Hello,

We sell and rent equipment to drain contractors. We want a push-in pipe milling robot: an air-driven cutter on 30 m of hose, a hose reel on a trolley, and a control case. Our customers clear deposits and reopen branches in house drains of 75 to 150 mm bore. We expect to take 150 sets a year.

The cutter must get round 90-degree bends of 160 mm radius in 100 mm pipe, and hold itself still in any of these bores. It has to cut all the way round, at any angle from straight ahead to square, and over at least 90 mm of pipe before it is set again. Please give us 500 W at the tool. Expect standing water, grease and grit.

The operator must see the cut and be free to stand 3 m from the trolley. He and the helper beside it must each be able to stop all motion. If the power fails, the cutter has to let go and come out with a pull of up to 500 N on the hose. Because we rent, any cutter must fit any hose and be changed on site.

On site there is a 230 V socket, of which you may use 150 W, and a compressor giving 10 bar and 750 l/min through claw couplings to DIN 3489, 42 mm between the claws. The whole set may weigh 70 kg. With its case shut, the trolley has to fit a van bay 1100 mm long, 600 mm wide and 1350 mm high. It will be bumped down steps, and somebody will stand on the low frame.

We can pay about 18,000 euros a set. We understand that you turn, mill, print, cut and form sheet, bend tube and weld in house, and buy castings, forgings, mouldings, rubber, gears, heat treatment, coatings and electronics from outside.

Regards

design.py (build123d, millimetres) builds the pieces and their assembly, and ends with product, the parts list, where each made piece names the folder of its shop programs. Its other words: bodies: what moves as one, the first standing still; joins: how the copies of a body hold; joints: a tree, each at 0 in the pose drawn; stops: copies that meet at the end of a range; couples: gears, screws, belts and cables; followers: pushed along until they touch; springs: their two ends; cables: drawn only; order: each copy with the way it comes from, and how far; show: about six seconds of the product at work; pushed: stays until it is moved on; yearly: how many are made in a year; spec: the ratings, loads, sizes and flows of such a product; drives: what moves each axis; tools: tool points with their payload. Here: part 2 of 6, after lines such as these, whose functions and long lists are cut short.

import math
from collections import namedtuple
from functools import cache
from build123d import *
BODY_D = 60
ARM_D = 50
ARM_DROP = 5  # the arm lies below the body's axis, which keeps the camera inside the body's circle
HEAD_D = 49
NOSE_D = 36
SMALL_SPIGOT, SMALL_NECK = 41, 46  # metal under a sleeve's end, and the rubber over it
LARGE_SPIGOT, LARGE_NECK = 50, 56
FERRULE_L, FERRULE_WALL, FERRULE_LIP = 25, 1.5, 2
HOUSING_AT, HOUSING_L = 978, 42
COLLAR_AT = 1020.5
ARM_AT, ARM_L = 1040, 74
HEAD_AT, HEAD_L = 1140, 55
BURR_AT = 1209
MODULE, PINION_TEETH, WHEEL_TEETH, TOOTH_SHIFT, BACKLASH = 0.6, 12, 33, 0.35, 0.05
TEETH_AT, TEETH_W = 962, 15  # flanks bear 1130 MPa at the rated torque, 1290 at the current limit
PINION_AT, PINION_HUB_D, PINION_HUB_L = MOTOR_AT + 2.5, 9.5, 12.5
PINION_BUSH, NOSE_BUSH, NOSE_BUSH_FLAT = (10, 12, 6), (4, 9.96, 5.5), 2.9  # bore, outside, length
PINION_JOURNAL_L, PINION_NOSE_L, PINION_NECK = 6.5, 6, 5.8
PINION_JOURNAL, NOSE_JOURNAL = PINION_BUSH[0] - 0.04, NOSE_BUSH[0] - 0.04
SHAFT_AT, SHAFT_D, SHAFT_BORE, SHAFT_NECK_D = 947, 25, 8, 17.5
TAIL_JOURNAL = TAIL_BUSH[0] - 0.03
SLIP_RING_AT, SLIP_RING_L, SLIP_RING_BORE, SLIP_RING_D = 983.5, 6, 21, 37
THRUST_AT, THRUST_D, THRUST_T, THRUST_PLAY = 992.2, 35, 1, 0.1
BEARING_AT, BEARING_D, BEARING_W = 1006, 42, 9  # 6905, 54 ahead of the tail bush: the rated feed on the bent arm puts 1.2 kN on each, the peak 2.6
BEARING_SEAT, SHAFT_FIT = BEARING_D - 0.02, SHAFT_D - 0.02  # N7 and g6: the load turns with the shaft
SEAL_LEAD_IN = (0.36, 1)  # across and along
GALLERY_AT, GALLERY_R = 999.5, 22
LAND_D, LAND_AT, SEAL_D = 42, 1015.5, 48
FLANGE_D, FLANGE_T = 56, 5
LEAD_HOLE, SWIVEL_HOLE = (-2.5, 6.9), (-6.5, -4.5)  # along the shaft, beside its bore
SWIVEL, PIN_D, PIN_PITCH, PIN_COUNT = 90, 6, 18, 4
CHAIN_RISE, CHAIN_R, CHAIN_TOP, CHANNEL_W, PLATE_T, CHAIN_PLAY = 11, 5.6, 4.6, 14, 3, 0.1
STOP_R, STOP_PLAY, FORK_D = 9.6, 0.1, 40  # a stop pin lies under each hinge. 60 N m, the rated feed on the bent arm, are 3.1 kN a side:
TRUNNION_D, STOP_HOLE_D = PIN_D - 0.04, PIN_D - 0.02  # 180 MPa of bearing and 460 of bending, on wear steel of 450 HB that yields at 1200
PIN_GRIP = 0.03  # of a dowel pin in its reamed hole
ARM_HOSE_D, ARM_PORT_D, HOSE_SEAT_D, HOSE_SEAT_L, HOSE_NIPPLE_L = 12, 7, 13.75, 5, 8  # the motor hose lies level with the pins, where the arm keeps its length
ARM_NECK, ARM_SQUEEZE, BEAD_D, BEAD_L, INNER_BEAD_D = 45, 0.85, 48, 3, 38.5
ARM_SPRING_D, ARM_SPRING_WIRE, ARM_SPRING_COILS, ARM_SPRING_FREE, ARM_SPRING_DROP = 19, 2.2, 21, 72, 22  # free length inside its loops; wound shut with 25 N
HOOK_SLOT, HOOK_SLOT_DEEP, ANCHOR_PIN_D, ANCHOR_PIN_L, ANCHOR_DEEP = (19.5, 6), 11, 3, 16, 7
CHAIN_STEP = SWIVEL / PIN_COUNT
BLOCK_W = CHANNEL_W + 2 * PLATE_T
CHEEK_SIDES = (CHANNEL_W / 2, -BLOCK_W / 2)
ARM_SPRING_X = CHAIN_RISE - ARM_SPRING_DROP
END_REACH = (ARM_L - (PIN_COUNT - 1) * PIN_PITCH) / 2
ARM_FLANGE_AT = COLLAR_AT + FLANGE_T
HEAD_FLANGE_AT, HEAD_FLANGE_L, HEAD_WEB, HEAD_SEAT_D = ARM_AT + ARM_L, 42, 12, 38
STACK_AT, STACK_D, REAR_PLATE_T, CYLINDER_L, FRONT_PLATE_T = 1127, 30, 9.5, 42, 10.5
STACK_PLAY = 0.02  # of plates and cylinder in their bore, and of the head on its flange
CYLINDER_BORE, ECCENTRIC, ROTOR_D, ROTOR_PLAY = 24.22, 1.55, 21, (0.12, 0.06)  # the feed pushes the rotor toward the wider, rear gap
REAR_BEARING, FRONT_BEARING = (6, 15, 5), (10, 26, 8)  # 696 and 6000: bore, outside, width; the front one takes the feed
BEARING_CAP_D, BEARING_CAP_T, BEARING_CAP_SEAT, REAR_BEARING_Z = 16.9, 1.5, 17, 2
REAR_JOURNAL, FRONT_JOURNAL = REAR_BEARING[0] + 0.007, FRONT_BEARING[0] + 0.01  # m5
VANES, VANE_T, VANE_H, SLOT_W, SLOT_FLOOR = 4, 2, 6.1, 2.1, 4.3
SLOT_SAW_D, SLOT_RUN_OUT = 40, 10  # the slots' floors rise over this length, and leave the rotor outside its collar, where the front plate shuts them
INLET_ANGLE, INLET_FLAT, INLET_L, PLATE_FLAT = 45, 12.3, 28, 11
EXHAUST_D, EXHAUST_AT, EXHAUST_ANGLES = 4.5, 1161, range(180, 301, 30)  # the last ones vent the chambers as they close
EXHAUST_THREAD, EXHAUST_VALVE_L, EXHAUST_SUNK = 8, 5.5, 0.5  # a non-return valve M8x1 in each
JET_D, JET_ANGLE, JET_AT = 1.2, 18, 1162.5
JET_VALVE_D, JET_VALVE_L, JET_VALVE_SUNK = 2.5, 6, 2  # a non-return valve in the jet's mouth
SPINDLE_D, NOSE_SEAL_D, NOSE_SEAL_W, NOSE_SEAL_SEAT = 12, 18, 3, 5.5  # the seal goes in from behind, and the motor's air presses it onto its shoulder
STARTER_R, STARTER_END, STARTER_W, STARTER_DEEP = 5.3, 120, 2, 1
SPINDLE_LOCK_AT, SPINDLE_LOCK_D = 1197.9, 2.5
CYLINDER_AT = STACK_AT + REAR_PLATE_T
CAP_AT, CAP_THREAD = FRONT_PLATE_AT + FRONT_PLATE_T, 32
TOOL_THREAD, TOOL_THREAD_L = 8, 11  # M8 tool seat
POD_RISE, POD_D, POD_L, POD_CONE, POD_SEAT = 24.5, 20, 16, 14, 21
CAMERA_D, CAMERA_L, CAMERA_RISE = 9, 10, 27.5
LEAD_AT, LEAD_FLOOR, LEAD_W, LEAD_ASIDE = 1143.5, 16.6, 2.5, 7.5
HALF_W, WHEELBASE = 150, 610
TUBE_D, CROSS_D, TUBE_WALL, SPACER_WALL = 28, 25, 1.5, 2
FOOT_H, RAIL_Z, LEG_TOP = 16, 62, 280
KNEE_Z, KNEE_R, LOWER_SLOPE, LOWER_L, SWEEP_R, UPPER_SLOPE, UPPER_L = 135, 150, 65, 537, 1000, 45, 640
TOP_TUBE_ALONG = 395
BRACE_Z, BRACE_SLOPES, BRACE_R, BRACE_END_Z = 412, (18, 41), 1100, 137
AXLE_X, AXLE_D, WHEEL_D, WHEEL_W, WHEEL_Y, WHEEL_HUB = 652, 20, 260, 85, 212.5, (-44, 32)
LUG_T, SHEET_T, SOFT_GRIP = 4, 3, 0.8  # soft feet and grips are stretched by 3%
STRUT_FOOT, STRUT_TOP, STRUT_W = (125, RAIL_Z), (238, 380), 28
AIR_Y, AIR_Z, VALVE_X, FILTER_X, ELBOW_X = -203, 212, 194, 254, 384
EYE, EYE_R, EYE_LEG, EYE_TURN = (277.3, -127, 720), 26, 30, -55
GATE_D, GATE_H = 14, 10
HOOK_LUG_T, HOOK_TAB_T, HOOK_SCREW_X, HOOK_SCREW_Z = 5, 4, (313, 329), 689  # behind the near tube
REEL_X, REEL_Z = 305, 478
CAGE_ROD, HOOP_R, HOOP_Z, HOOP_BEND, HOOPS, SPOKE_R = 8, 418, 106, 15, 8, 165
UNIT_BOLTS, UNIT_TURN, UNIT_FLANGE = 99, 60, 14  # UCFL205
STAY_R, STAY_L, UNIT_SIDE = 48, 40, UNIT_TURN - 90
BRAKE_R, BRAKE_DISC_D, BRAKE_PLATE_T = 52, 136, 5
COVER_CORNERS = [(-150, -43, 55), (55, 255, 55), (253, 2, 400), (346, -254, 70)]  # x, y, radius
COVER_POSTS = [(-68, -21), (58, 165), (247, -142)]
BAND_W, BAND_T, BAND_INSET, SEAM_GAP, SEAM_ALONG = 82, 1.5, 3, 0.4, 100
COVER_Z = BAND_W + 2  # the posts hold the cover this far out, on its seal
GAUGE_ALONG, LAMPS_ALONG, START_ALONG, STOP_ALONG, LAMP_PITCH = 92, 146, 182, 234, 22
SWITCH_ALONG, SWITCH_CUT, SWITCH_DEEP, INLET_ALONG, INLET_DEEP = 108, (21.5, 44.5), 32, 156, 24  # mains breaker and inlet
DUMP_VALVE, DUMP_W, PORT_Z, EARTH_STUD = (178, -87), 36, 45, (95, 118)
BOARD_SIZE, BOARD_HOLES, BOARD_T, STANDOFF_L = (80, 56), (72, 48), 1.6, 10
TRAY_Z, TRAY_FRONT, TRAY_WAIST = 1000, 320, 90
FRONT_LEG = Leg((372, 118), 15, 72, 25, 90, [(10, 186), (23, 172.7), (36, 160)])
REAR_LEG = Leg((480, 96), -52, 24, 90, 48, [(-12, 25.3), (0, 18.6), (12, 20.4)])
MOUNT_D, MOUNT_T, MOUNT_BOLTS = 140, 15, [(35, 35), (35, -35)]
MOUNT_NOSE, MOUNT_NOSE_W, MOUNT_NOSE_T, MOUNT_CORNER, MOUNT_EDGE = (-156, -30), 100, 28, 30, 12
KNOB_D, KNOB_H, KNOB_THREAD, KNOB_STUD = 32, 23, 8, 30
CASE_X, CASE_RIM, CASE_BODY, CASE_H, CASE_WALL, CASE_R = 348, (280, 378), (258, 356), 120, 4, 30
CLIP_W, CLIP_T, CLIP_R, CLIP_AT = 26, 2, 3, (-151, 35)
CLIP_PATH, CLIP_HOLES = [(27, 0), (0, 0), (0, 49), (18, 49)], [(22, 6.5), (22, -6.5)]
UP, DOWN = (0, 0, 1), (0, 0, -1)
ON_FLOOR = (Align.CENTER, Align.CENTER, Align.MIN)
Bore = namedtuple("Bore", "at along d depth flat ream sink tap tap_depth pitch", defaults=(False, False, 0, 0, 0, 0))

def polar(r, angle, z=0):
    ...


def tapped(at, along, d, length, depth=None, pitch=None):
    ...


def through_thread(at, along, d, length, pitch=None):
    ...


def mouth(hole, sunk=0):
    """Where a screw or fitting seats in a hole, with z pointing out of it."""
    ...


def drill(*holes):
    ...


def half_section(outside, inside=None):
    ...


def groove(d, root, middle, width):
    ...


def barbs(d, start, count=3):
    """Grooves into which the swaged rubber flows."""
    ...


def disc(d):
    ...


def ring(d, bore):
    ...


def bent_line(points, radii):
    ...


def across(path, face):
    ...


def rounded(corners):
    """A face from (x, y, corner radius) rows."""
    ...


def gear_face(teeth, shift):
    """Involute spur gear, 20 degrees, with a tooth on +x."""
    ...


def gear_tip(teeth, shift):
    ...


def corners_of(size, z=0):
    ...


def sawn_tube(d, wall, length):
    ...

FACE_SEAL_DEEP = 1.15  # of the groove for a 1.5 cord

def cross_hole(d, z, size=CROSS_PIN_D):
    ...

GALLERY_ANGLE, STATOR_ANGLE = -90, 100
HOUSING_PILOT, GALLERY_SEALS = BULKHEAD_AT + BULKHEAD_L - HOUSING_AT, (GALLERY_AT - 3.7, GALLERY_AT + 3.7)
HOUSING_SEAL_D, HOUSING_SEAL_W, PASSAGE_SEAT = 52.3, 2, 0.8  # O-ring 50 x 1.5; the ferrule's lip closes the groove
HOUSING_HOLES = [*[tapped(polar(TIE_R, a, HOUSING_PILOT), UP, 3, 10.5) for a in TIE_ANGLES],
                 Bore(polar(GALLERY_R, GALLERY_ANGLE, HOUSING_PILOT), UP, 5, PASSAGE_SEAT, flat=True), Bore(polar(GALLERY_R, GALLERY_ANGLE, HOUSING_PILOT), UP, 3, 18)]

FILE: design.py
GALLERY_PLUG = tapped(polar(BODY_D / 2, GALLERY_ANGLE, GALLERY_AT - HOUSING_AT), polar(-1, GALLERY_ANGLE), 3, 5, 16.5)


def make_rotary_housing():  # the ball bearing takes the feed; the thrust washer behind the gallery takes the pull
    z = lambda station: station - HOUSING_AT
    land, rear, front, end = SHAFT_D + 0.2, z(THRUST_AT + THRUST_T + THRUST_PLAY), z(BEARING_AT), z(BEARING_AT + BEARING_W)
    inside = [(HOUSING_SEAL_D, 0, 0.3), (HOUSING_SEAL_D, HOUSING_SEAL_W), (LARGE_SPIGOT + 0.05, HOUSING_SEAL_W), (LARGE_SPIGOT + 0.05, HOUSING_PILOT),
              (SLIP_RING_D, HOUSING_PILOT, 0.4), (SLIP_RING_D, rear), (land, rear),
              *groove(land, 28.3, z(GALLERY_SEALS[0]), 2.65), *groove(land, 28.3, z(GALLERY_AT), 2.65), *groove(land, 28.3, z(GALLERY_SEALS[1]), 2.65),
              (land, front - 0.5), (BEARING_D - 5, front - 0.5), (BEARING_D - 5, front), (BEARING_SEAT, front), (BEARING_SEAT, end, 0.4),
              (LAND_D + 2, end), (LAND_D + 2, HOUSING_L - 4), (SEAL_D, HOUSING_L - 4), (SEAL_D, HOUSING_L, 0.5)]
    with BuildPart() as housing:
        revolve(half_section([(BODY_D, 0, 0.4), (BODY_D, HOUSING_L, 0.4)], inside), Axis.Z)
        drill(*HOUSING_HOLES, GALLERY_PLUG)
    return housing.part


SHAFT_L, TAIL_GROOVE, SEAT_AT = ARM_FLANGE_AT - SHAFT_AT, 2.2, SLIP_RING_AT + SLIP_RING_L
COLLAR_SCREWS = [polar(24, a) for a in (30, -30)]
ARM_SCREWS = [(-11, way * 13.4, 0) for way in (1, -1)]
ARM_PORT, PORT_SEAL_R, FACE_SEAL_W = (CHAIN_RISE - ARM_DROP, 0, SHAFT_L), 5.5, 2  # O-ring 9 x 1.5, walled on both sides: either air may be the higher
SHAFT_CORE = Bore((0, 0, 0), UP, SHAFT_BORE, SHAFT_L - 6)
SHAFT_HOLES = [Bore(ARM_PORT, DOWN, ARM_PORT_D, 18), Bore((*LEAD_HOLE, SHAFT_L), DOWN, 4.2, 37), Bore((*SWIVEL_HOLE, SHAFT_L), DOWN, 3.5, 27),
               *[tapped((x, y, SHAFT_L), DOWN, 4, 7, 8.2) for x, y, _ in ARM_SCREWS], *[through_thread((x, y, SHAFT_L), DOWN, 3, FLANGE_T) for x, y, _ in COLLAR_SCREWS]]
LEAD_ANGLE, SWIVEL_ANGLE = (math.degrees(math.atan2(y, x)) for x, y in (LEAD_HOLE, SWIVEL_HOLE))
LEAD_ENTRY = Bore(polar(SLIP_RING_BORE / 2 + 1.5, LEAD_ANGLE, SLIP_RING_AT + 1.5 - SHAFT_AT), polar(-math.sqrt(0.5), LEAD_ANGLE, math.sqrt(0.5)), 2.5, 6.5)
SHAFT_CROSS_HOLES = [LEAD_ENTRY, Bore(polar(SHAFT_D / 2, SWIVEL_ANGLE, GALLERY_AT - SHAFT_AT), polar(-1, SWIVEL_ANGLE), 2.5, 4.5)]


def make_hollow_shaft():  # the camera lead is potted in its side hole
    z = lambda station: station - SHAFT_AT
    tip, teeth_end, shoulder = gear_tip(WHEEL_TEETH, -TOOTH_SHIFT), z(TEETH_AT + TEETH_W), z(BEARING_AT + BEARING_W)
    outside = [(TAIL_JOURNAL, 0, 0.4), *groove(TAIL_JOURNAL, 9.7, TAIL_GROOVE, 2), (TAIL_JOURNAL, z(TEETH_AT)), (tip, z(TEETH_AT)), (tip, teeth_end), (SHAFT_NECK_D, teeth_end),
               (SHAFT_NECK_D, z(SLIP_RING_AT) + 0.5), (SLIP_RING_BORE - 0.05, z(SLIP_RING_AT) + 0.5, 0.5), (SLIP_RING_BORE - 0.05, z(SEAT_AT)),
               (SHAFT_FIT - 2 * SEAL_LEAD_IN[0], z(SEAT_AT)), (SHAFT_FIT, z(SEAT_AT) + SEAL_LEAD_IN[1]), *groove(SHAFT_FIT, 23.9, z(THRUST_AT) - 0.65, 1.3), (SHAFT_FIT, shoulder), (29, shoulder), (29, z(LAND_AT)),
               (LAND_D, z(LAND_AT), 0.5), (LAND_D, z(COLLAR_AT)), (FLANGE_D, z(COLLAR_AT)), (FLANGE_D, SHAFT_L, 0.4)]
    with BuildPart() as shaft:
        revolve(half_section(outside), Axis.Z)
        extrude(Pos(0, 0, z(TEETH_AT)) * (disc(2 * tip) - gear_face(WHEEL_TEETH, -TOOTH_SHIFT)), TEETH_W, dir=UP, mode=Mode.SUBTRACT)
        extrude(Pos(ARM_PORT) * ring(2 * PORT_SEAL_R + FACE_SEAL_W, 2 * PORT_SEAL_R - FACE_SEAL_W), FACE_SEAL_DEEP, dir=DOWN, mode=Mode.SUBTRACT)
        drill(SHAFT_CORE, *SHAFT_HOLES, *SHAFT_CROSS_HOLES)
    return shaft.part


PINION_BORE = Bore((0, 0, 0), UP, 4, 10.5, ream=True)
PINION_SCREW = tapped((PINION_HUB_D / 2, 0, 8.3), (-1, 0, 0), 3, 3.8, 4.8)


def make_pinion():  # hardened; hub and nose run in two bushes, which take the tooth load of 610 N off the gearbox
    tip, teeth = gear_tip(PINION_TEETH, TOOTH_SHIFT), TEETH_AT - PINION_AT
    hub = [(PINION_JOURNAL, 0, 0.3), (PINION_JOURNAL, PINION_JOURNAL_L), (PINION_HUB_D, PINION_JOURNAL_L), (PINION_HUB_D, PINION_HUB_L)]
    with BuildPart() as pinion:
        revolve(half_section([*hub, (PINION_NECK, PINION_HUB_L), (PINION_NECK, teeth), (tip, teeth), (tip, teeth + TEETH_W),
                              (NOSE_JOURNAL, teeth + TEETH_W), (NOSE_JOURNAL, teeth + TEETH_W + PINION_NOSE_L, 0.4)]), Axis.Z)
        extrude(Pos(0, 0, teeth) * (disc(2 * tip) - gear_face(PINION_TEETH, TOOTH_SHIFT)), TEETH_W, dir=UP, mode=Mode.SUBTRACT)
        drill(PINION_BORE, PINION_SCREW)
    return pinion.part


NOSE_BUSH_BORE = Bore((0, 0, NOSE_BUSH[2]), DOWN, NOSE_BUSH[0], NOSE_BUSH[2] + 1, ream=True)


def make_nose_bush():  # greased, it bears 19 MPa at 14 rpm; its flat lets the wheel pass
    _, d, length = NOSE_BUSH
    with BuildPart() as bush:
        revolve(half_section([(d, 0, 0.2), (d, length, 0.2)]), Axis.Z)
        with Locations((NOSE_BUSH_FLAT, 0, 0)):
            Box(d, d, length, align=(Align.MIN, Align.CENTER, Align.MIN), mode=Mode.SUBTRACT)
        drill(NOSE_BUSH_BORE)
    return bush.part


# ---- Swivel arm
COLLAR_L, COLLAR_TAPER, COLLAR_GRIP = ARM_AT - COLLAR_AT, 13, 5.5
COLLAR_HOLES = [hole for x, y, _ in COLLAR_SCREWS for hole in (Bore((x, y, COLLAR_L), DOWN, 6, COLLAR_L - FLANGE_T - COLLAR_GRIP, flat=True), Bore((x, y, COLLAR_L), DOWN, 3.4, 15))]
COLLAR_BLANK = [(BODY_D, 0, 0.4), (BODY_D, COLLAR_L)], [(FLANGE_D + 0.1, 0, 0.3), (FLANGE_D + 0.1, FLANGE_T), (0, FLANGE_T), (0, COLLAR_L)]
COLLAR_SWING = BODY_D + 2 * ARM_DROP + 1
COLLAR_BORE = ARM_NECK - 0.05
COLLAR_ON_ARM = ([(COLLAR_SWING, 0), (COLLAR_SWING, COLLAR_L - COLLAR_TAPER), (ARM_D + 0.6, COLLAR_L)],
                 [(COLLAR_BORE, 0), *groove(COLLAR_BORE, BEAD_D, FLANGE_T + BEAD_L / 2, BEAD_L + 0.15), (COLLAR_BORE, COLLAR_L, 0.5)])  # the groove takes the sleeve's bead


def make_cone_collar():
    with BuildPart() as collar:
        revolve(half_section(*COLLAR_BLANK), Axis.Z)
        revolve(Pos(-ARM_DROP, 0, 0) * half_section(*COLLAR_ON_ARM), Axis((-ARM_DROP, 0, 0), UP), mode=Mode.INTERSECT)
        drill(*COLLAR_HOLES)
    return collar.part


# The chain is open in the middle for the hose. Two pairs of link plates lie outside the cheeks of the flanges and the block:
# their trunnions turn in the cheeks' holes, and their stop pins, which tie each pair together, run in the cheeks' slots.
STOP_X, STOP_Y, _ = polar(STOP_R, CHAIN_STEP / 2 - 90)
FORK_L, CHAIN_DROP = END_REACH + STOP_X + CHAIN_R, CHAIN_TOP - CHAIN_R


def chain_face(corners):
    """A plate that leaves the same rim round all its corners."""
    return Face(Wire.make_polygon([(x, y, 0) for x, y in corners]).offset_2d(CHAIN_R))


def fork_face():
    return chain_face([(-END_REACH, CHAIN_DROP), (-END_REACH, STOP_Y), (STOP_X, STOP_Y), (0, CHAIN_DROP)])


def stop_slot():
    """Under a hinge at the origin. Its ends stop the straight and the bent arm."""
    half = CHAIN_STEP / 2 - math.degrees((STOP_PLAY - 0.01) / STOP_R)
    arc = Wire([Edge.make_three_point_arc(*[polar(STOP_R, way * half - 90) for way in (-1, 0, 1)])])
    return Face(arc.offset_2d(PIN_D / 2 + STOP_PLAY))


def hinge_hole(place):
    plane = Plane(place)
    return Bore(tuple(plane.from_local_coords((0, 0, BLOCK_W / 2))), tuple(-plane.z_dir), PIN_D, BLOCK_W + 0.5)


def fork(place):
    for z in CHEEK_SIDES:
        add(place * Pos(0, 0, z) * Solid.extrude(fork_face() - stop_slot(), (0, 0, PLATE_T)))


def hook_slot(z):
    return Pos(ARM_SPRING_X, 0, z) * SlotOverall(*HOOK_SLOT, rotation=90, mode=Mode.PRIVATE).face()


def anchor_hole(z):
    """For the pin that crosses the slot, through the spring's hook."""
    return Bore((-SMALL_SPIGOT / 2 - 0.5, 0, z), (1, 0, 0), ANCHOR_PIN_D - PIN_GRIP, ANCHOR_PIN_L + 2, ream=True)


def hose_port(z, along, length):
    """The seat of the hose's ferrule, and the thread M10x1 behind it."""
    return [Bore((CHAIN_RISE, 0, z), along, HOSE_SEAT_D, HOSE_SEAT_L, flat=True), tapped((CHAIN_RISE, 0, z + along[2] * HOSE_SEAT_L), along, 10, length, length + 1.5, 1)._replace(flat=True)]


ARM_FLANGE_L, ARM_FLANGE_GRIP, ARM_SPIGOT = ARM_AT - ARM_FLANGE_AT, 6.5, SMALL_SPIGOT + ARM_SQUEEZE
ARM_SEAL_R = 18.7  # O-ring 36 x 1.5
REAR_FORK = Location(Plane((CHAIN_RISE, 0, ARM_FLANGE_L + END_REACH), x_dir=UP, z_dir=(0, 1, 0)))
ARM_AIR, ARM_ANCHOR = hose_port(ARM_FLANGE_L, DOWN, 6.5), anchor_hole(ARM_FLANGE_L - ANCHOR_DEEP)
LEAD_IN, LEAD_OUT = Vector(LEAD_HOLE[0] + ARM_DROP, LEAD_HOLE[1], 0), Vector(9, 12.3, ARM_FLANGE_L)  # the camera lead comes out beside the cheek
LEAD_SLANT = (LEAD_OUT - LEAD_IN).normalized()
ARM_LEAD_HOLE = Bore(tuple(LEAD_IN - LEAD_SLANT), tuple(LEAD_SLANT), LEAD_W, (LEAD_OUT - LEAD_IN).length + 2)
ARM_FLANGE_HOLES = [*ARM_AIR, Bore((CHAIN_RISE, 0, 0), UP, ARM_PORT_D, 3), Bore((SWIVEL_HOLE[0] + ARM_DROP, SWIVEL_HOLE[1], 0), UP, 3, ARM_FLANGE_L + 0.5),
                    *[Bore((x + ARM_DROP, y, ARM_FLANGE_L), DOWN, 7.5, ARM_FLANGE_L - ARM_FLANGE_GRIP, flat=True) for x, y, _ in ARM_SCREWS],
                    *[Bore((x + ARM_DROP, y, 0), UP, 4.2, ARM_FLANGE_GRIP + 0.5) for x, y, _ in ARM_SCREWS]]
ARM_FLANGE_BLANK = [(ARM_SPIGOT, 0, 0.2), (ARM_SPIGOT, ARM_FLANGE_L - 3.5), (FORK_D, ARM_FLANGE_L), (FORK_D, ARM_FLANGE_L + FORK_L)]


def make_arm_flange():  # the collar's screws wedge the sleeve up its taper, which squeezes the rubber by a fifth and shuts the bead in
    slot = hook_slot(ARM_FLANGE_L)
    with BuildPart() as flange:
        Cylinder(ARM_D / 2, ARM_FLANGE_L, align=ON_FLOOR)
        fork(REAR_FORK)
        revolve(half_section(ARM_FLANGE_BLANK), Axis.Z, mode=Mode.INTERSECT)
        extrude(ring(2 * ARM_SEAL_R + FACE_SEAL_W, 2 * ARM_SEAL_R - FACE_SEAL_W), FACE_SEAL_DEEP, dir=UP, mode=Mode.SUBTRACT)
        extrude(slot, HOOK_SLOT_DEEP, dir=DOWN, mode=Mode.SUBTRACT)
        drill(*ARM_FLANGE_HOLES, ARM_LEAD_HOLE, ARM_ANCHOR, hinge_hole(REAR_FORK))
    return flange.part


LINK_HINGES = [Pos(way * PIN_PITCH / 2, 0) for way in (1, -1)]
LINK_PLATE_HOLES = [Bore((way * (PIN_PITCH / 2 + STOP_X), STOP_Y, PLATE_T), DOWN, STOP_HOLE_D, PLATE_T + 0.5, ream=True) for way in (1, -1)]
BLOCK_HOLES = [hinge_hole(hinge) for hinge in LINK_HINGES]
WEB_L, WEB_R, WEB_TOP, WEB_BOTTOM = 7, 4, -ARM_HOSE_D / 2 - 1, ARM_SPRING_D / 2 - ARM_SPRING_DROP + 0.1  # joins the cheeks, between hose and spring


def link_face():
    return chain_face([(-PIN_PITCH / 2, CHAIN_DROP), (-PIN_PITCH / 2 - STOP_X, STOP_Y), (PIN_PITCH / 2 + STOP_X, STOP_Y), (PIN_PITCH / 2, CHAIN_DROP)])


@cache
def make_link_plate():  # the trunnions are one piece with it
    with BuildPart() as plate:
        extrude(link_face(), PLATE_T, dir=UP)
        with Locations(*LINK_HINGES):
            Cylinder(TRUNNION_D / 2, 2 * PLATE_T, align=ON_FLOOR)
        drill(*LINK_PLATE_HOLES)
    return plate.part


def make_chain_block():
    with BuildPart() as block:
        extrude(link_face(), BLOCK_W / 2, both=True)
        with PolarLocations(WEB_L / 2, 2):
            Box(PIN_PITCH, 2 * PIN_PITCH, CHANNEL_W, align=(Align.MIN, Align.CENTER, Align.CENTER), mode=Mode.SUBTRACT)
        with BuildSketch(Plane.YZ):
            with Locations((WEB_TOP + PIN_PITCH / 2, 0), (WEB_BOTTOM - PIN_PITCH / 2, 0)):
                RectangleRounded(PIN_PITCH, CHANNEL_W, WEB_R)
        extrude(amount=WEB_L, both=True, mode=Mode.SUBTRACT)
        extrude([hinge * stop_slot() for hinge in LINK_HINGES], BLOCK_W, both=True, mode=Mode.SUBTRACT)
        drill(*BLOCK_HOLES)
    return block.part


# The spring draws the chain against its stops, whichever way the arm is turned; bent, it lies on the stop pins.
def make_arm_spring():  # drawn between the flanges; the loop at each end reaches on into the slot and round the anchor pin
    return sawn_tube(ARM_SPRING_D, ARM_SPRING_WIRE, ARM_L)


# ---- Head and air motor
HEAD_SCREW_AT, HEAD_SCREW_ANGLES, HEAD_SEAL_AT, HEAD_SCREW_SUNK = 1146.5, (120, -120), 1153, 1.3
DOWEL, DOWEL_Z = polar(12.9, -42), 7
STACK_Z = STACK_AT - HEAD_FLANGE_AT
FRONT_FORK = Location(Plane((CHAIN_RISE, 0, -END_REACH), x_dir=DOWN, z_dir=(0, -1, 0)))
HEAD_AIR, HEAD_ANCHOR = hose_port(0, UP, 9), anchor_hole(ANCHOR_DEEP)
HEAD_FLANGE_HOLES = [*HEAD_AIR, Bore((*DOWEL[:2], HEAD_WEB), DOWN, 1.98, HEAD_WEB - DOWEL_Z + 1, ream=True),
                     Bore(polar(7.5, INLET_ANGLE, HEAD_WEB), DOWN, 12, 3, flat=True)]  # leads the air from the hose to the motor's inlet
HEAD_FLANGE_SCREWS = [through_thread(polar(HEAD_SEAT_D / 2, a, HEAD_SCREW_AT - HEAD_FLANGE_AT), polar(-1, a), 4, 4.2) for a in HEAD_SCREW_ANGLES]
LEAD_WAY = [(-2, LEAD_ASIDE), (STACK_Z, LEAD_ASIDE), (STACK_Z + 11, 0), (LEAD_AT - HEAD_FLANGE_AT, 0)]  # z and y of the groove in which the camera lead is potted


HEAD_SPIGOT = HEAD_SEAT_D - STACK_PLAY


def head_flange_blank():
    seat, step = HEAD_SPIGOT, HEAD_AT - HEAD_FLANGE_AT
    outside = [(FORK_D, -FORK_L), (FORK_D, 0), (SMALL_SPIGOT, 1.5), *barbs(SMALL_SPIGOT, 5, 2), *groove(SMALL_SPIGOT, INNER_BEAD_D, step - FERRULE_LIP - BEAD_L / 2, BEAD_L + 0.15),
               (SMALL_SPIGOT, step), (seat, step), *groove(seat, 35.6, HEAD_SEAL_AT - HEAD_FLANGE_AT, 2), (seat, HEAD_FLANGE_L, 0.5)]
    return outside, [(0, -FORK_L), (0, HEAD_WEB), (STACK_D - 2, HEAD_WEB), (STACK_D - 2, STACK_Z), (STACK_D, STACK_Z), (STACK_D, HEAD_FLANGE_L, 0.4)]


def make_head_flange():
    slot = hook_slot(0)
    with BuildPart() as flange:
        Cylinder(ARM_D / 2, HEAD_FLANGE_L, align=ON_FLOOR)
        fork(FRONT_FORK)
        revolve(half_section(*head_flange_blank()), Axis.Z, mode=Mode.INTERSECT)
        way = Wire.make_polygon([(LEAD_FLOOR, y, z) for z, y in LEAD_WAY], close=False)
        extrude(Face(way.offset_2d(LEAD_W / 2)), 5, dir=(1, 0, 0), mode=Mode.SUBTRACT)
        extrude(slot, HOOK_SLOT_DEEP, dir=UP, mode=Mode.SUBTRACT)
        drill(*HEAD_FLANGE_HOLES, *HEAD_FLANGE_SCREWS, HEAD_ANCHOR, hinge_hole(FRONT_FORK))
    return flange.part


POD_SCREWS, POD_GRIP = [(way * 7.2, 8) for way in (1, -1)], 5.2
HEAD_TOP_HOLES = [Bore((POD_SEAT, 0, LEAD_AT - HEAD_AT), (-1, 0, 0), LEAD_W, 3), *[tapped((POD_SEAT, y, z), (-1, 0, 0), 2, 4.6, 5.4) for y, z in POD_SCREWS]]
HEAD_SCREW_HOLES = [Bore(polar(HEAD_D / 2, a, HEAD_SCREW_AT - HEAD_AT), polar(-1, a), 4.3, 6.5, sink=9 + 2 * HEAD_SCREW_SUNK) for a in HEAD_SCREW_ANGLES]
HEAD_EXHAUSTS = [tapped(polar(HEAD_D / 2, a, EXHAUST_AT - HEAD_AT), polar(-1, a), EXHAUST_THREAD, EXHAUST_VALVE_L + EXHAUST_SUNK + 1.5, 10, 1) for a in EXHAUST_ANGLES]
WINDOW = Vector(CAMERA_RISE, 0, POD_L)
JET_WAY = Vector(polar(STACK_D / 2, JET_ANGLE, JET_AT - HEAD_AT)) - WINDOW
JET_SEAT = Bore(tuple(WINDOW + JET_WAY * 0.15), tuple(JET_WAY.normalized()), JET_VALVE_D, JET_VALVE_SUNK + JET_VALVE_L + 0.5, ream=True)
JET = Bore(tuple(mouth(JET_SEAT, JET_SEAT.depth).position), JET_SEAT.along, JET_D, 5.5)  # leads dry, oil-free inlet air back onto the camera's window
HEAD_SIDE_HOLES = [*HEAD_SCREW_HOLES, *HEAD_EXHAUSTS, JET_SEAT, JET]
CAP_THREAD_Z, HEAD_SEAT_L = CAP_AT - HEAD_AT, HEAD_FLANGE_AT + HEAD_FLANGE_L - HEAD_AT
HEAD_SEAT_DEEP = HEAD_SEAT_L + 0.3  # deeper than the flange's spigot is long, so that the head seats on the shoulder alone


def make_head():
    outside = [(HEAD_D, 0, 0.3), (HEAD_D, 26), (NOSE_D, 35), (NOSE_D, HEAD_L, 0.4)]
    inside = [(HEAD_SEAT_D, 0, 0.6), (HEAD_SEAT_D, HEAD_SEAT_DEEP), (STACK_D, HEAD_SEAT_DEEP, 0.4), (STACK_D, CAP_THREAD_Z - 3), (CAP_THREAD + 0.4, CAP_THREAD_Z - 3),
              (CAP_THREAD + 0.4, CAP_THREAD_Z - 1), (CAP_THREAD, CAP_THREAD_Z - 1), (CAP_THREAD, HEAD_L)]
    with BuildPart() as head:
        revolve(half_section(outside, inside), Axis.Z)
        with Locations((POD_SEAT, 0, 0)):
            Box(HEAD_D, HEAD_D, POD_L, align=(Align.MIN, Align.CENTER, Align.MIN), mode=Mode.SUBTRACT)
        drill(*HEAD_TOP_HOLES, *HEAD_SIDE_HOLES)
    return head.part


POD_CAMERA = [Bore((CAMERA_RISE - POD_RISE, 0, POD_L), DOWN, CAMERA_D + 0.1, CAMERA_L, flat=True), Bore((CAMERA_RISE - POD_RISE, 0, POD_L), DOWN, 7, POD_L - 1.5, flat=True)]
POD_TOP_HOLES = [Bore((POD_D / 2, y, z), (-1, 0, 0), 4, POD_D / 2 + POD_RISE - POD_SEAT - POD_GRIP, flat=True) for y, z in POD_SCREWS]
POD_UNDER_HOLES = [Bore((POD_SEAT - POD_RISE, 0, LEAD_AT - HEAD_AT), (1, 0, 0), LEAD_W, 4), *[Bore((POD_SEAT - POD_RISE, y, z), (1, 0, 0), 2.2, POD_GRIP + 0.5) for y, z in POD_SCREWS]]
POD_CLEAR = 0.2


def make_camera_pod():
    with BuildPart() as pod:
        revolve(half_section([(3, -POD_CONE), (POD_D, 0), (POD_D, POD_L, 0.8)]), Axis.Z)
        split(bisect_by=Plane.YZ.offset(POD_SEAT - POD_RISE))
        with Locations((POD_CLEAR, 0, 0)):  # the cone lies over the ferrule
            Box(POD_D, POD_D, POD_CONE, align=(Align.MAX, Align.CENTER, Align.MAX), mode=Mode.SUBTRACT)
        for hole in POD_TOP_HOLES:  # the screw pockets are open to the side
            with Locations(Pos(hole.at) * Pos(0, math.copysign(hole.d / 2, hole.at[1]), 0)):
                Box(hole.depth, hole.d, hole.d, align=(Align.MAX, Align.CENTER, Align.CENTER), mode=Mode.SUBTRACT)
        drill(*POD_CAMERA, *POD_TOP_HOLES, *POD_UNDER_HOLES)
    return pod.part


STACK_FIT = STACK_D - STACK_PLAY
REAR_PLATE_DOWEL = Bore((*DOWEL[:2], 0), UP, 2.1, REAR_PLATE_T + 1)
CYLINDER_DOWEL = Bore((*DOWEL[:2], 0), UP, 2.1, 7.5)
CYLINDER_PORTS = [*[Bore(polar(INLET_FLAT, INLET_ANGLE, z), polar(-1, INLET_ANGLE), 4, 3) for z in (6, 13, 20)],
                  *[Bore(polar(STACK_D / 2, a, EXHAUST_AT - CYLINDER_AT), polar(-1, a), EXHAUST_D, 4.5) for a in EXHAUST_ANGLES]]


def inlet_flat(floor, length):
    with Locations(Rot(0, 0, INLET_ANGLE) * Pos(floor, 0, 0)):
        Box(STACK_D, STACK_D, length, align=(Align.MIN, Align.CENTER, Align.MIN), mode=Mode.SUBTRACT)


def starter_path():
    """A groove that leads the air in behind the vanes and lifts them for the start."""
    bend = [polar(STARTER_R, a, REAR_PLATE_T) for a in (INLET_ANGLE, (INLET_ANGLE + STARTER_END) / 2, STARTER_END)]
    return Wire([Edge.make_line(polar(STACK_D / 2, INLET_ANGLE, REAR_PLATE_T), bend[0]), Edge.make_three_point_arc(*bend)])


def make_rear_plate():
    d, floor = REAR_BEARING[1], REAR_BEARING_Z + REAR_BEARING[2]
    inside = [(BEARING_CAP_SEAT, 0), (BEARING_CAP_SEAT, BEARING_CAP_T), (d, BEARING_CAP_T, 0.2), (d, floor), (10.5, floor), (10.5, floor + 0.5), (6.5, floor + 0.5), (6.5, REAR_PLATE_T)]
    with BuildPart() as plate:
        revolve(half_section([(STACK_FIT, 0, 0.2), (STACK_FIT, REAR_PLATE_T, 0.2)], inside), Axis.Z)
        inlet_flat(PLATE_FLAT, REAR_PLATE_T)
        extrude(Face(starter_path().offset_2d(STARTER_W / 2)), STARTER_DEEP, dir=DOWN, mode=Mode.SUBTRACT)
        drill(REAR_PLATE_DOWEL)
    return plate.part


def make_bearing_cap():  # shuts the rear bearing off from the inlet, so that no air blows through its grease; the air presses it onto its bonded seat
    with BuildPart() as cap:
        extrude(disc(BEARING_CAP_D), BEARING_CAP_T)
    return cap.part


def make_motor_cylinder():
    with BuildPart() as cylinder:
        revolve(half_section([(STACK_FIT, 0, 0.2), (STACK_FIT, CYLINDER_L, 0.2)]), Axis.Z)
        with Locations((-ECCENTRIC, 0, 0)):
            Cylinder(CYLINDER_BORE / 2, CYLINDER_L, align=ON_FLOOR, mode=Mode.SUBTRACT)
        inlet_flat(INLET_FLAT, INLET_L)
        drill(CYLINDER_DOWEL, *CYLINDER_PORTS)
    return cylinder.part


FRONT_BEARING_Z, ROTOR_COLLAR_D = FRONT_PLATE_T - FRONT_BEARING[2], 13


def make_front_plate():
    d, neck, relief = FRONT_BEARING[1], ROTOR_COLLAR_D + 0.25, FRONT_BEARING_Z - 0.5
    inside = [(neck, 0), (neck, relief), (21, relief), (21, FRONT_BEARING_Z), (d, FRONT_BEARING_Z), (d, FRONT_PLATE_T, 0.3)]
    with BuildPart() as plate:
        revolve(half_section([(STACK_FIT, 0, 0.2), (STACK_FIT, FRONT_PLATE_T, 0.2)], inside), Axis.Z)
    return plate.part


ROTOR_BODY = (REAR_PLATE_T + ROTOR_PLAY[0], REAR_PLATE_T + CYLINDER_L - ROTOR_PLAY[1])
ROTOR_SHOULDER, ROTOR_THREAD_Z, RELIEF_W = REAR_PLATE_T + CYLINDER_L + FRONT_BEARING_Z, BURR_AT - STACK_AT, 2.65
JOURNAL_END, SLOT_END = ROTOR_SHOULDER + FRONT_BEARING[2] - 0.3, ROTOR_BODY[1] - SLOT_RUN_OUT
ROTOR_LOCK = cross_hole(8.2, SPINDLE_LOCK_AT - STACK_AT, SPINDLE_LOCK_D)  # a pin holds the spindle while the burr is changed

def make_rotor():
    outside = [(REAR_JOURNAL, REAR_BEARING_Z, 0.3), (REAR_JOURNAL, ROTOR_BODY[0]), (ROTOR_D, ROTOR_BODY[0]), (ROTOR_D, ROTOR_BODY[1]), (ROTOR_COLLAR_D, ROTOR_BODY[1]), (ROTOR_COLLAR_D, ROTOR_SHOULDER),
               (FRONT_JOURNAL, ROTOR_SHOULDER), (FRONT_JOURNAL, JOURNAL_END, 0.4), (TOOL_THREAD, JOURNAL_END),
               *groove(TOOL_THREAD, 6.2, ROTOR_THREAD_Z - RELIEF_W / 2, RELIEF_W), (TOOL_THREAD, ROTOR_THREAD_Z + TOOL_THREAD_L, 0.8)]
    with BuildPart() as rotor:
        revolve(half_section(outside), Axis.Z)
        with PolarLocations(SLOT_FLOOR, VANES):
            Box(ROTOR_D, SLOT_W, SLOT_END, align=(Align.MIN, Align.CENTER, Align.MIN), mode=Mode.SUBTRACT)
            with Locations(Pos(SLOT_SAW_D / 2, 0, SLOT_END) * Rot(90, 0, 0)):  # the saw's run-out
                Cylinder(SLOT_SAW_D / 2, SLOT_W, mode=Mode.SUBTRACT)
        drill(ROTOR_LOCK)
    return rotor.part


@cache
def make_vane():  # graphite-filled, so that the motor runs without oil
    length = CYLINDER_L - 0.2
    with BuildPart() as vane:
        with BuildSketch() as outline:
            Rectangle(VANE_H, length)
            with Locations(((SLOT_SAW_D - VANE_H) / 2, 0)):  # its foot follows the saw's run-out at both ends, so that it fits either way round
                SlotCenterToCenter(length - 2 * SLOT_RUN_OUT, SLOT_SAW_D, rotation=90, mode=Mode.INTERSECT)
            fillet([v for v in outline.vertices() if abs(v.Y) > length / 2 - 1], 0.3)
        extrude(amount=VANE_T)
    return vane.part


def vane_tip(angle):
    """How far out the cylinder's wall lets a vane stand."""
    x, y, _ = polar(ECCENTRIC, angle)
    return math.sqrt((CYLINDER_BORE / 2) ** 2 - (abs(y) + VANE_T / 2) ** 2) - x - 0.01


CAP_L, CAP_SEAT = BURR_AT - 1 - CAP_AT, HEAD_AT + HEAD_L + 0.3 - CAP_AT
CAP_HOLES = [Bore(polar(16.5, a, CAP_SEAT + 2.6), polar(-1, a), 3, 3) for a in (0, 180)]  # for a pin spanner
CAP_LOCK = tapped(polar(16.5, -90, SPINDLE_LOCK_AT - CAP_AT), polar(-1, -90), 3, 5, 11)


def make_nose_cap():
    outside = [(CAP_THREAD, 0, 0.7), *groove(CAP_THREAD, CAP_THREAD - 1.6, CAP_SEAT - 0.8, 1.6)[:3], (33, CAP_SEAT), (33, CAP_SEAT + 5.5), (20, CAP_L)]
    inside = [(22, 0), (22, 1), (NOSE_SEAL_D, 1, 0.3), (NOSE_SEAL_D, NOSE_SEAL_SEAT), (SPINDLE_D + 0.5, NOSE_SEAL_SEAT), (SPINDLE_D + 0.5, CAP_L)]
    with BuildPart() as cap:
        revolve(half_section(outside, inside), Axis.Z)
        drill(*CAP_HOLES, CAP_LOCK)
    return cap.part


SPINDLE_SLEEVE_L, SLEEVE_HEEL = BURR_AT - CAP_AT, 2
SLEEVE_LOCK = [Bore(polar(SPINDLE_D / 2, a, SPINDLE_LOCK_AT - CAP_AT), polar(-1, a), SPINDLE_LOCK_D, SPINDLE_D / 2, sink=3.5) for a in (0, 180)]  # the seal's lip slides over their mouths


def make_spindle_sleeve():  # the burr clamps the front bearing through it, and the nose seal runs on it
    outside = [(ROTOR_COLLAR_D + 0.4, 0), (ROTOR_COLLAR_D + 0.4, SLEEVE_HEEL), (SPINDLE_D, SLEEVE_HEEL), (SPINDLE_D, SPINDLE_SLEEVE_L, 0.5)]
    with BuildPart() as spacer:
        revolve(half_section(outside, [(TOOL_THREAD + 0.1, 0), (TOOL_THREAD + 0.1, SPINDLE_SLEEVE_L)]), Axis.Z)
        drill(*SLEEVE_LOCK)
    return spacer.part


# ---- Frame: stainless tube, TIG welded
KNEE = Vector(0, KNEE_Z)
SWEEP = KNEE + Vector(polar(LOWER_L, LOWER_SLOPE))
TOP_TUBE = SWEEP + Vector(polar(TOP_TUBE_ALONG, UPPER_SLOPE))
TUBE_END = SWEEP + Vector(polar(UPPER_L, UPPER_SLOPE))
BRACE_START = Vector((BRACE_Z - KNEE_Z) / math.tan(math.radians(LOWER_SLOPE)), BRACE_Z)
BRACE_END = Vector(WHEELBASE, BRACE_END_Z)
BRACE_KNEE = Axis(BRACE_START, polar(1, -BRACE_SLOPES[0])).intersect(Axis(BRACE_END, polar(1, -BRACE_SLOPES[1])))
NOTCH_D = TUBE_D + 0.25  # hole saw
NOTCH_EAR = {TUBE_D: 5, CROSS_D: 7}  # a notched tube is sawn this far short of the other tube's axis


def main_path():
    return bent_line([(0, FOOT_H), KNEE, SWEEP, TUBE_END], [KNEE_R, SWEEP_R])


def brace_path():
    return bent_line([BRACE_START + Vector(polar(5, -BRACE_SLOPES[0])), BRACE_KNEE, BRACE_END - Vector(polar(6, -BRACE_SLOPES[1]))], [BRACE_R])


def notch(at, along, run=40, past=40):
    """A saddle for the tube that passes through at."""
    return Bore(tuple(Vector(at) + Vector(along) * run), tuple(-Vector(along)), NOTCH_D, run + past)


BRACE_NOTCHES = [notch(BRACE_START, polar(1, LOWER_SLOPE)), notch(BRACE_END, (0, 1, 0))]
RAIL_NOTCHES, TOP_NOTCHES = ([notch((way * span / 2, 0, 0), UP, 15, 15) for way in (1, -1)] for span in (WHEELBASE, 2 * HALF_W))
CROSS_NOTCHES = [*TOP_NOTCHES, *[notch((way * HALF_W, 0, 0), (0, 1, 0), 15, 0) for way in (1, -1)]]  # the second pair clears the rails


@cache
def make_main_tube():
    path = main_path()
    with BuildPart() as tube:
        sweep(across(path, ring(TUBE_D, TUBE_D - 2 * TUBE_WALL)), path)
    return tube.part


@cache
def make_brace():
    path = brace_path()
    with BuildPart() as tube:
        sweep(across(path, ring(TUBE_D, TUBE_D - 2 * TUBE_WALL)), path)
        drill(*BRACE_NOTCHES)
    return tube.part


def notched_tube(d, span, notches):
    with BuildPart() as tube:
        extrude(Plane.YZ * ring(d, d - 2 * TUBE_WALL), span / 2 - NOTCH_EAR[d], both=True)
        drill(*notches)
    return tube.part


@cache
def make_rail():
    return notched_tube(TUBE_D, WHEELBASE, RAIL_NOTCHES)


def make_cross_tube():
    return notched_tube(CROSS_D, 2 * HALF_W, CROSS_NOTCHES)


def make_top_tube():
    return notched_tube(CROSS_D, 2 * HALF_W, TOP_NOTCHES)


@cache
def make_rear_leg():
    return sawn_tube(TUBE_D, TUBE_WALL, LEG_TOP - FOOT_H)


@cache
def make_axle_lug():
    reach = AXLE_X - WHEELBASE - TUBE_D / 2
    with BuildPart() as lug:
        extrude(rounded([(-reach, -32, 0), (18, -16, 14), (18, 16, 14), (-reach, 32, 0)]), LUG_T)
        Cylinder(AXLE_D / 2 + 0.15, 3 * LUG_T, mode=Mode.SUBTRACT)
    return lug.part


AXLE_HALF = WHEEL_Y + WHEEL_HUB[1] + 0.5
AXLE_HOLES = [tapped((0, 0, way * AXLE_HALF), (0, 0, -way), 8, 16) for way in (1, -1)]
SPACER_AT = HALF_W + LUG_T / 2


def make_wheel_axle():
    with BuildPart() as axle:
        Cylinder(AXLE_D / 2, 2 * AXLE_HALF)
        drill(*AXLE_HOLES)
    return axle.part


@cache
def make_wheel_spacer():
    return sawn_tube(CROSS_D, SPACER_WALL, WHEEL_Y + WHEEL_HUB[0] - SPACER_AT)


FILTER_SCREWS = [(FILTER_X + way * 12, AIR_Z + 12, 0) for way in (1, -1)]


def make_strut():
    edge = lambda z, way: STRUT_FOOT[0] + (z - STRUT_FOOT[1]) * (STRUT_TOP[0] - STRUT_FOOT[0]) / (STRUT_TOP[1] - STRUT_FOOT[1]) + way * STRUT_W / 2
    low, high, foot, top = AIR_Z - 10, AIR_Z + 22, STRUT_FOOT[1] - 4, STRUT_TOP[1]
    with BuildPart() as strut:
        extrude(rounded([(edge(foot, -1), foot, 2), (edge(foot, 1), foot, 2), (edge(low, 1), low, 25), (FILTER_X + 23, low, 5), (FILTER_X + 23, high, 5),
                         (edge(high, 1), high, 12), (edge(top - 6, 1), top - 6, 2), (edge(top + 3, -1), top + 3, 2)]), SHEET_T)
        with Locations(*FILTER_SCREWS):
            Cylinder(2.75, 3 * SHEET_T, mode=Mode.SUBTRACT)
    return strut.part


LEGS = [(leg, Pos(leg.root) * Rot(0, 0, leg.splay)) for leg in (FRONT_LEG, REAR_LEG)]  # x along the bend, y outward
TRAY_HOLES = {KNOB_THREAD + 1: [(CASE_X, 0)], 5.5: [(CASE_X + x, y) for x, y in MOUNT_BOLTS]}


def tray_plan():
    """The tray's flat top, with a tongue toward each leg's bend."""
    def edge(k, way, y, radius=0):
        leg, frame = LEGS[k]
        return (*tuple((frame * Pos(way * leg.width / 2, y)).position)[:2], radius)

    inward = lambda k, way: (TRAY_WAIST - edge(k, way, 0)[1]) / math.cos(math.radians(LEGS[k][0].splay))
    half = [(TRAY_FRONT, TRAY_WAIST, 25), edge(0, -1, 0), edge(0, 1, 0), edge(0, 1, inward(0, 1), 20), edge(1, -1, inward(1, -1), 30), edge(1, -1, 0), edge(1, 1, 0), edge(1, 1, -45, 30)]
    return rounded([*half, *[(x, -y, r) for x, y, r in half[::-1]]])


def leg_face(leg):
    """The straight part of a leg, from the end of its bend to the tube."""
    sides = [Edge.make_line(*ends) for ends in ((leg.foot[0], (-leg.width / 2, 0)), ((-leg.width / 2, 0), (leg.width / 2, 0)), ((leg.width / 2, 0), leg.foot[-1]))]
    return Face(Wire([*sides, Edge.make_three_point_arc(*leg.foot[::-1])]))


def make_case_tray():
    plan = tray_plan()
    with BuildPart() as tray:
        extrude(plan, SHEET_T)
        for leg, frame in LEGS:
            centre = frame * Pos(0, 0, -leg.radius)
            root = frame * (Plane.XZ * Pos(0, SHEET_T / 2) * Face.make_rect(leg.width, SHEET_T))
            revolve(root, Axis(centre.position, -Plane(frame).x_dir), leg.angle)
            straight = centre * Rot(-leg.angle, 0, 0) * Pos(0, 0, leg.radius)
            extrude(straight * leg_face(leg), SHEET_T, dir=Plane(straight).z_dir)
        mirror(about=Plane.XZ)
        for d, places in TRAY_HOLES.items():
            holes(d, places)
    return tray.part


MOUNT_HOLES = [Bore((0, 0, 0), DOWN, KNOB_THREAD + 0.5, MOUNT_T + 0.5), *[through_thread((x, y, 0), DOWN, 5, MOUNT_T) for x, y in MOUNT_BOLTS]]
CLIP_SCREWS = [tapped((CLIP_AT[0] + x, CLIP_AT[1] + y, 0), DOWN, 3, 10) for x, y in CLIP_HOLES]


def mount_nose():
    return rounded([(x, way * MOUNT_NOSE_W / 2, MOUNT_CORNER) for x, way in zip(sorted(2 * MOUNT_NOSE), (1, -1, -1, 1))])


def mount_plan():
    with BuildSketch() as plan:
        Circle(MOUNT_D / 2)
        with Locations((MOUNT_NOSE[0] / 2, 0)):
            RectangleRounded(-MOUNT_NOSE[0], MOUNT_NOSE_W, MOUNT_CORNER)
        fillet([v for v in plan.vertices() if abs(math.hypot(v.X, v.Y) - MOUNT_D / 2) < 0.01 and v.X < 0], MOUNT_EDGE)
    return plan.face()


def make_case_mount():  # the case stands on it, with its handle in the clip, and one knob clamps it; the nose hangs over the tray's edge
    plan, nose = mount_plan(), mount_nose()
    with BuildPart() as mount:
        extrude(plan, MOUNT_T, dir=DOWN)
        extrude(nose, MOUNT_NOSE_T, dir=DOWN)
        fillet(mount.edges().group_by(Axis.Z)[0], MOUNT_EDGE)
        drill(*MOUNT_HOLES, *CLIP_SCREWS)
    return mount.part


CLIP_HOLE_D = 3.4


def make_case_clip():  # hooks over the folded handle
    path = bent_line(CLIP_PATH, [CLIP_R + CLIP_T / 2] * 2)
    with BuildPart() as clip:
        sweep(Plane.YZ.offset(CLIP_PATH[0][0]) * Face.make_rect(CLIP_T, CLIP_W), path)
        holes(CLIP_HOLE_D, [Pos(x, 0, y) * Rot(90, 0, 0) for x, y in CLIP_HOLES])
    return clip.part


def hook_path():
    with BuildLine() as line:
        Line((-EYE_LEG, EYE_R), (0, EYE_R))
        ThreePointArc((0, EYE_R), (EYE_R, 0), (0, -EYE_R))
        Line((0, -EYE_R), (-EYE_LEG, -EYE_R))
    return Wire(line.edges())


def bent_rod(path):
    with BuildPart() as rod:
        sweep(across(path, disc(CAGE_ROD)), path)
    return rod.part


def make_guide_hook():
    return bent_rod(hook_path())


HOOK_LUG_HOLES = [through_thread((x, HOOK_SCREW_Z, 0), UP, 5, HOOK_LUG_T) for x in HOOK_SCREW_X]


def make_hook_lug():  # is welded with the frame, clear of the drum's way in and out
    low, high, end = HOOK_SCREW_Z - 9, HOOK_SCREW_Z + 9, HOOK_SCREW_X[1] + 8
    with BuildPart() as lug:
        extrude(rounded([(end - 53, low, 1), (end, low, 4), (end, high, 4), (end - 37, high, 2)]), HOOK_LUG_T)
        drill(*HOOK_LUG_HOLES)
    return lug.part


def make_hook_tab():  # the hook is welded into its step; two screws hold it, so that the drum can come out
    low, high, end, step = HOOK_SCREW_Z - 8, HOOK_SCREW_Z + 8, HOOK_SCREW_X[1] + 8, EYE[2] - EYE_R - CAGE_ROD / 2
    with BuildPart() as tab:
        extrude(rounded([(EYE[0] - 3, step, 1), (EYE[0] + 3, low, 4), (end, low, 4), (end, high, 4), (EYE[0] + 8, high, 1), (EYE[0] + 8, step, 1)]), HOOK_TAB_T)
        holes(5.5, [hole.at for hole in HOOK_LUG_HOLES])
    return tab.part


GATE_THREAD = through_thread((0, 0, GATE_H), DOWN, 6, GATE_H)


@cache
def make_gate_bush():  # takes the pin that shuts the hook
    with BuildPart() as bush:
        revolve(half_section([(GATE_D, 0, 0.5), (GATE_D, GATE_H, 0.5)]), Axis.Z)
        drill(GATE_THREAD)
    return bush.part


# ---- Side housing
def on_reel(x, z):
    return (x - REEL_X, z - REEL_Z)


def wall_frame(k, along, z=COVER_Z / 2):
    """A place on the band's outside, along its k-th side: x along the side, z outward."""
    start, end = Vector(COVER_CORNERS[k][:2]), Vector(COVER_CORNERS[(k + 1) % 4][:2])
    way = (end - start).normalized()
    out = Vector(-way.Y, way.X)
    return Location(Plane(start + way * along - out * BAND_INSET + Vector(0, 0, z), x_dir=way, z_dir=out))


BAND_HOLES = {"gauge": (0, GAUGE_ALONG, COVER_Z / 2, 36), "start": (0, START_ALONG, COVER_Z / 2, 22.3), "stop": (0, STOP_ALONG, COVER_Z / 2, 22.3),
              **{f"lamp {k}": (0, LAMPS_ALONG, COVER_Z / 2 + k * LAMP_PITCH, 6.2) for k in (-1, 0, 1)}, "inlet": (1, INLET_ALONG, COVER_Z / 2, 20.3),
              "silencer": (3, 183, PORT_Z, 20), "air": (3, 238, COVER_Z / 2, 24), "case": (3, 260, 16, 16.2)}  # side, along it, height, diameter
ON_BAND = {name: wall_frame(*hole[:3]) for name, hole in BAND_HOLES.items()}
SUPPLY, SUPPLY_SIZE, SUPPLY_FOOT, SUPPLY_FIXINGS = Pos(150, 27) * Rot(0, 0, -52), (160, 63, 35.5), 1.5, corners_of((171, 44))
SUPPLY_SCREWS = [(SUPPLY * Pos(p)).position for p in SUPPLY_FIXINGS]
RELAY_BOARD = Pos(48, -72) * Rot(0, 0, -23)
RELAY_POSTS = [(RELAY_BOARD * Pos(p)).position for p in corners_of(BOARD_HOLES)]
DUMP_FIXINGS = [(x, 0, 0) for x in (-44, 8)]
DUMP_SCREWS = [(DUMP_VALVE[0] + x, DUMP_VALVE[1], 0) for x, _, _ in DUMP_FIXINGS]
UNIT_HOLES = [polar(UNIT_BOLTS / 2, UNIT_TURN + a) for a in (0, 180)]
DRAIN, DRAIN_D = (225, -189.5), 5  # at the housing's lowest point
STAY_HOLE, STATOR_HOLE = polar(STAY_R, UNIT_SIDE + 180), polar(46, UNIT_SIDE)


def holes(d, places):
    with Locations(*places):
        Cylinder(d / 2, 4 * SHEET_T, mode=Mode.SUBTRACT)


def make_back_plate():
    tabs = [[(140, 436), (153, 464), (230, 464), (230, 436)], [(200, 554), (216, 580), (290, 560), (270, 520)], [(288, 678), (312, 706), (360, 680), (330, 640)],
            [(280, 358), (280, 400), (320, 400), (320, 342)], [(440, 280), (440, 340), (520, 340), (520, 216)]]  # reach the tubes, trolley x and z
    with BuildPart() as plate:
        extrude(rounded(COVER_CORNERS), SHEET_T)
        for tab in tabs:
            extrude(rounded([(*on_reel(*p), 3) for p in tab]), SHEET_T)
        holes(40, [(0, 0)])
        holes(13, UNIT_HOLES)
        holes(10, [STATOR_HOLE])
        holes(5.5, [*COVER_POSTS, *DUMP_SCREWS, STAY_HOLE])
        holes(4.3, [EARTH_STUD, *SUPPLY_SCREWS])
        holes(3.4, RELAY_POSTS)
        holes(DRAIN_D, [DRAIN])
    return plate.part


BRAKE_AT = polar(BRAKE_R, UNIT_SIDE)


def make_bearing_plate():
    outline = [(136, 425), (252, 632), (345, 560), (408, 440), (385, 311), (280, 358)]
    with BuildPart() as plate:
        extrude(rounded([(*on_reel(*p), 12) for p in outline]), BRAKE_PLATE_T)
        holes(40, [(0, 0)])
        holes(13, UNIT_HOLES)
        holes(12.2, [BRAKE_AT])
    return plate.part


BRAKE_BOSS_L, PAD_L = 14, 22
BRAKE_THREAD = through_thread((0, 0, -BRAKE_PLATE_T), UP, 8, BRAKE_BOSS_L + BRAKE_PLATE_T)


def make_brake_boss():
    with BuildPart() as boss:
        revolve(half_section([(12, -BRAKE_PLATE_T, 0.3), (12, 0), (22, 0), (22, BRAKE_BOSS_L, 0.5)]), Axis.Z)
        drill(BRAKE_THREAD)
    return boss.part


PAD_HOLE = tapped((0, 0, PAD_L), DOWN, 8, 16, 18)._replace(flat=True)


def make_brake_pad():  # screwed home on the knob's stud
    with BuildPart() as pad:
        revolve(half_section([(28, 0, 1), (28, PAD_L, 1)]), Axis.Z)
        drill(PAD_HOLE)
    return pad.part


def make_housing_band():
    outline = rounded(COVER_CORNERS).outer_wire()
    with BuildPart() as band:
        extrude(Face(outline.offset_2d(-BAND_INSET), [outline.offset_2d(-BAND_INSET - BAND_T)]), BAND_W, dir=UP)
        for name, hole in BAND_HOLES.items():
            holes(hole[3], [ON_BAND[name]])
        with Locations(wall_frame(1, SWITCH_ALONG)):
            Box(*SWITCH_CUT, 4 * BAND_T, mode=Mode.SUBTRACT)
        with Locations(wall_frame(3, (Vector(COVER_CORNERS[3][:2]) - Vector(COVER_CORNERS[0][:2])).length - SEAM_ALONG)):
            Box(SEAM_GAP, COVER_Z, 4 * BAND_T, mode=Mode.SUBTRACT)
    return band.part
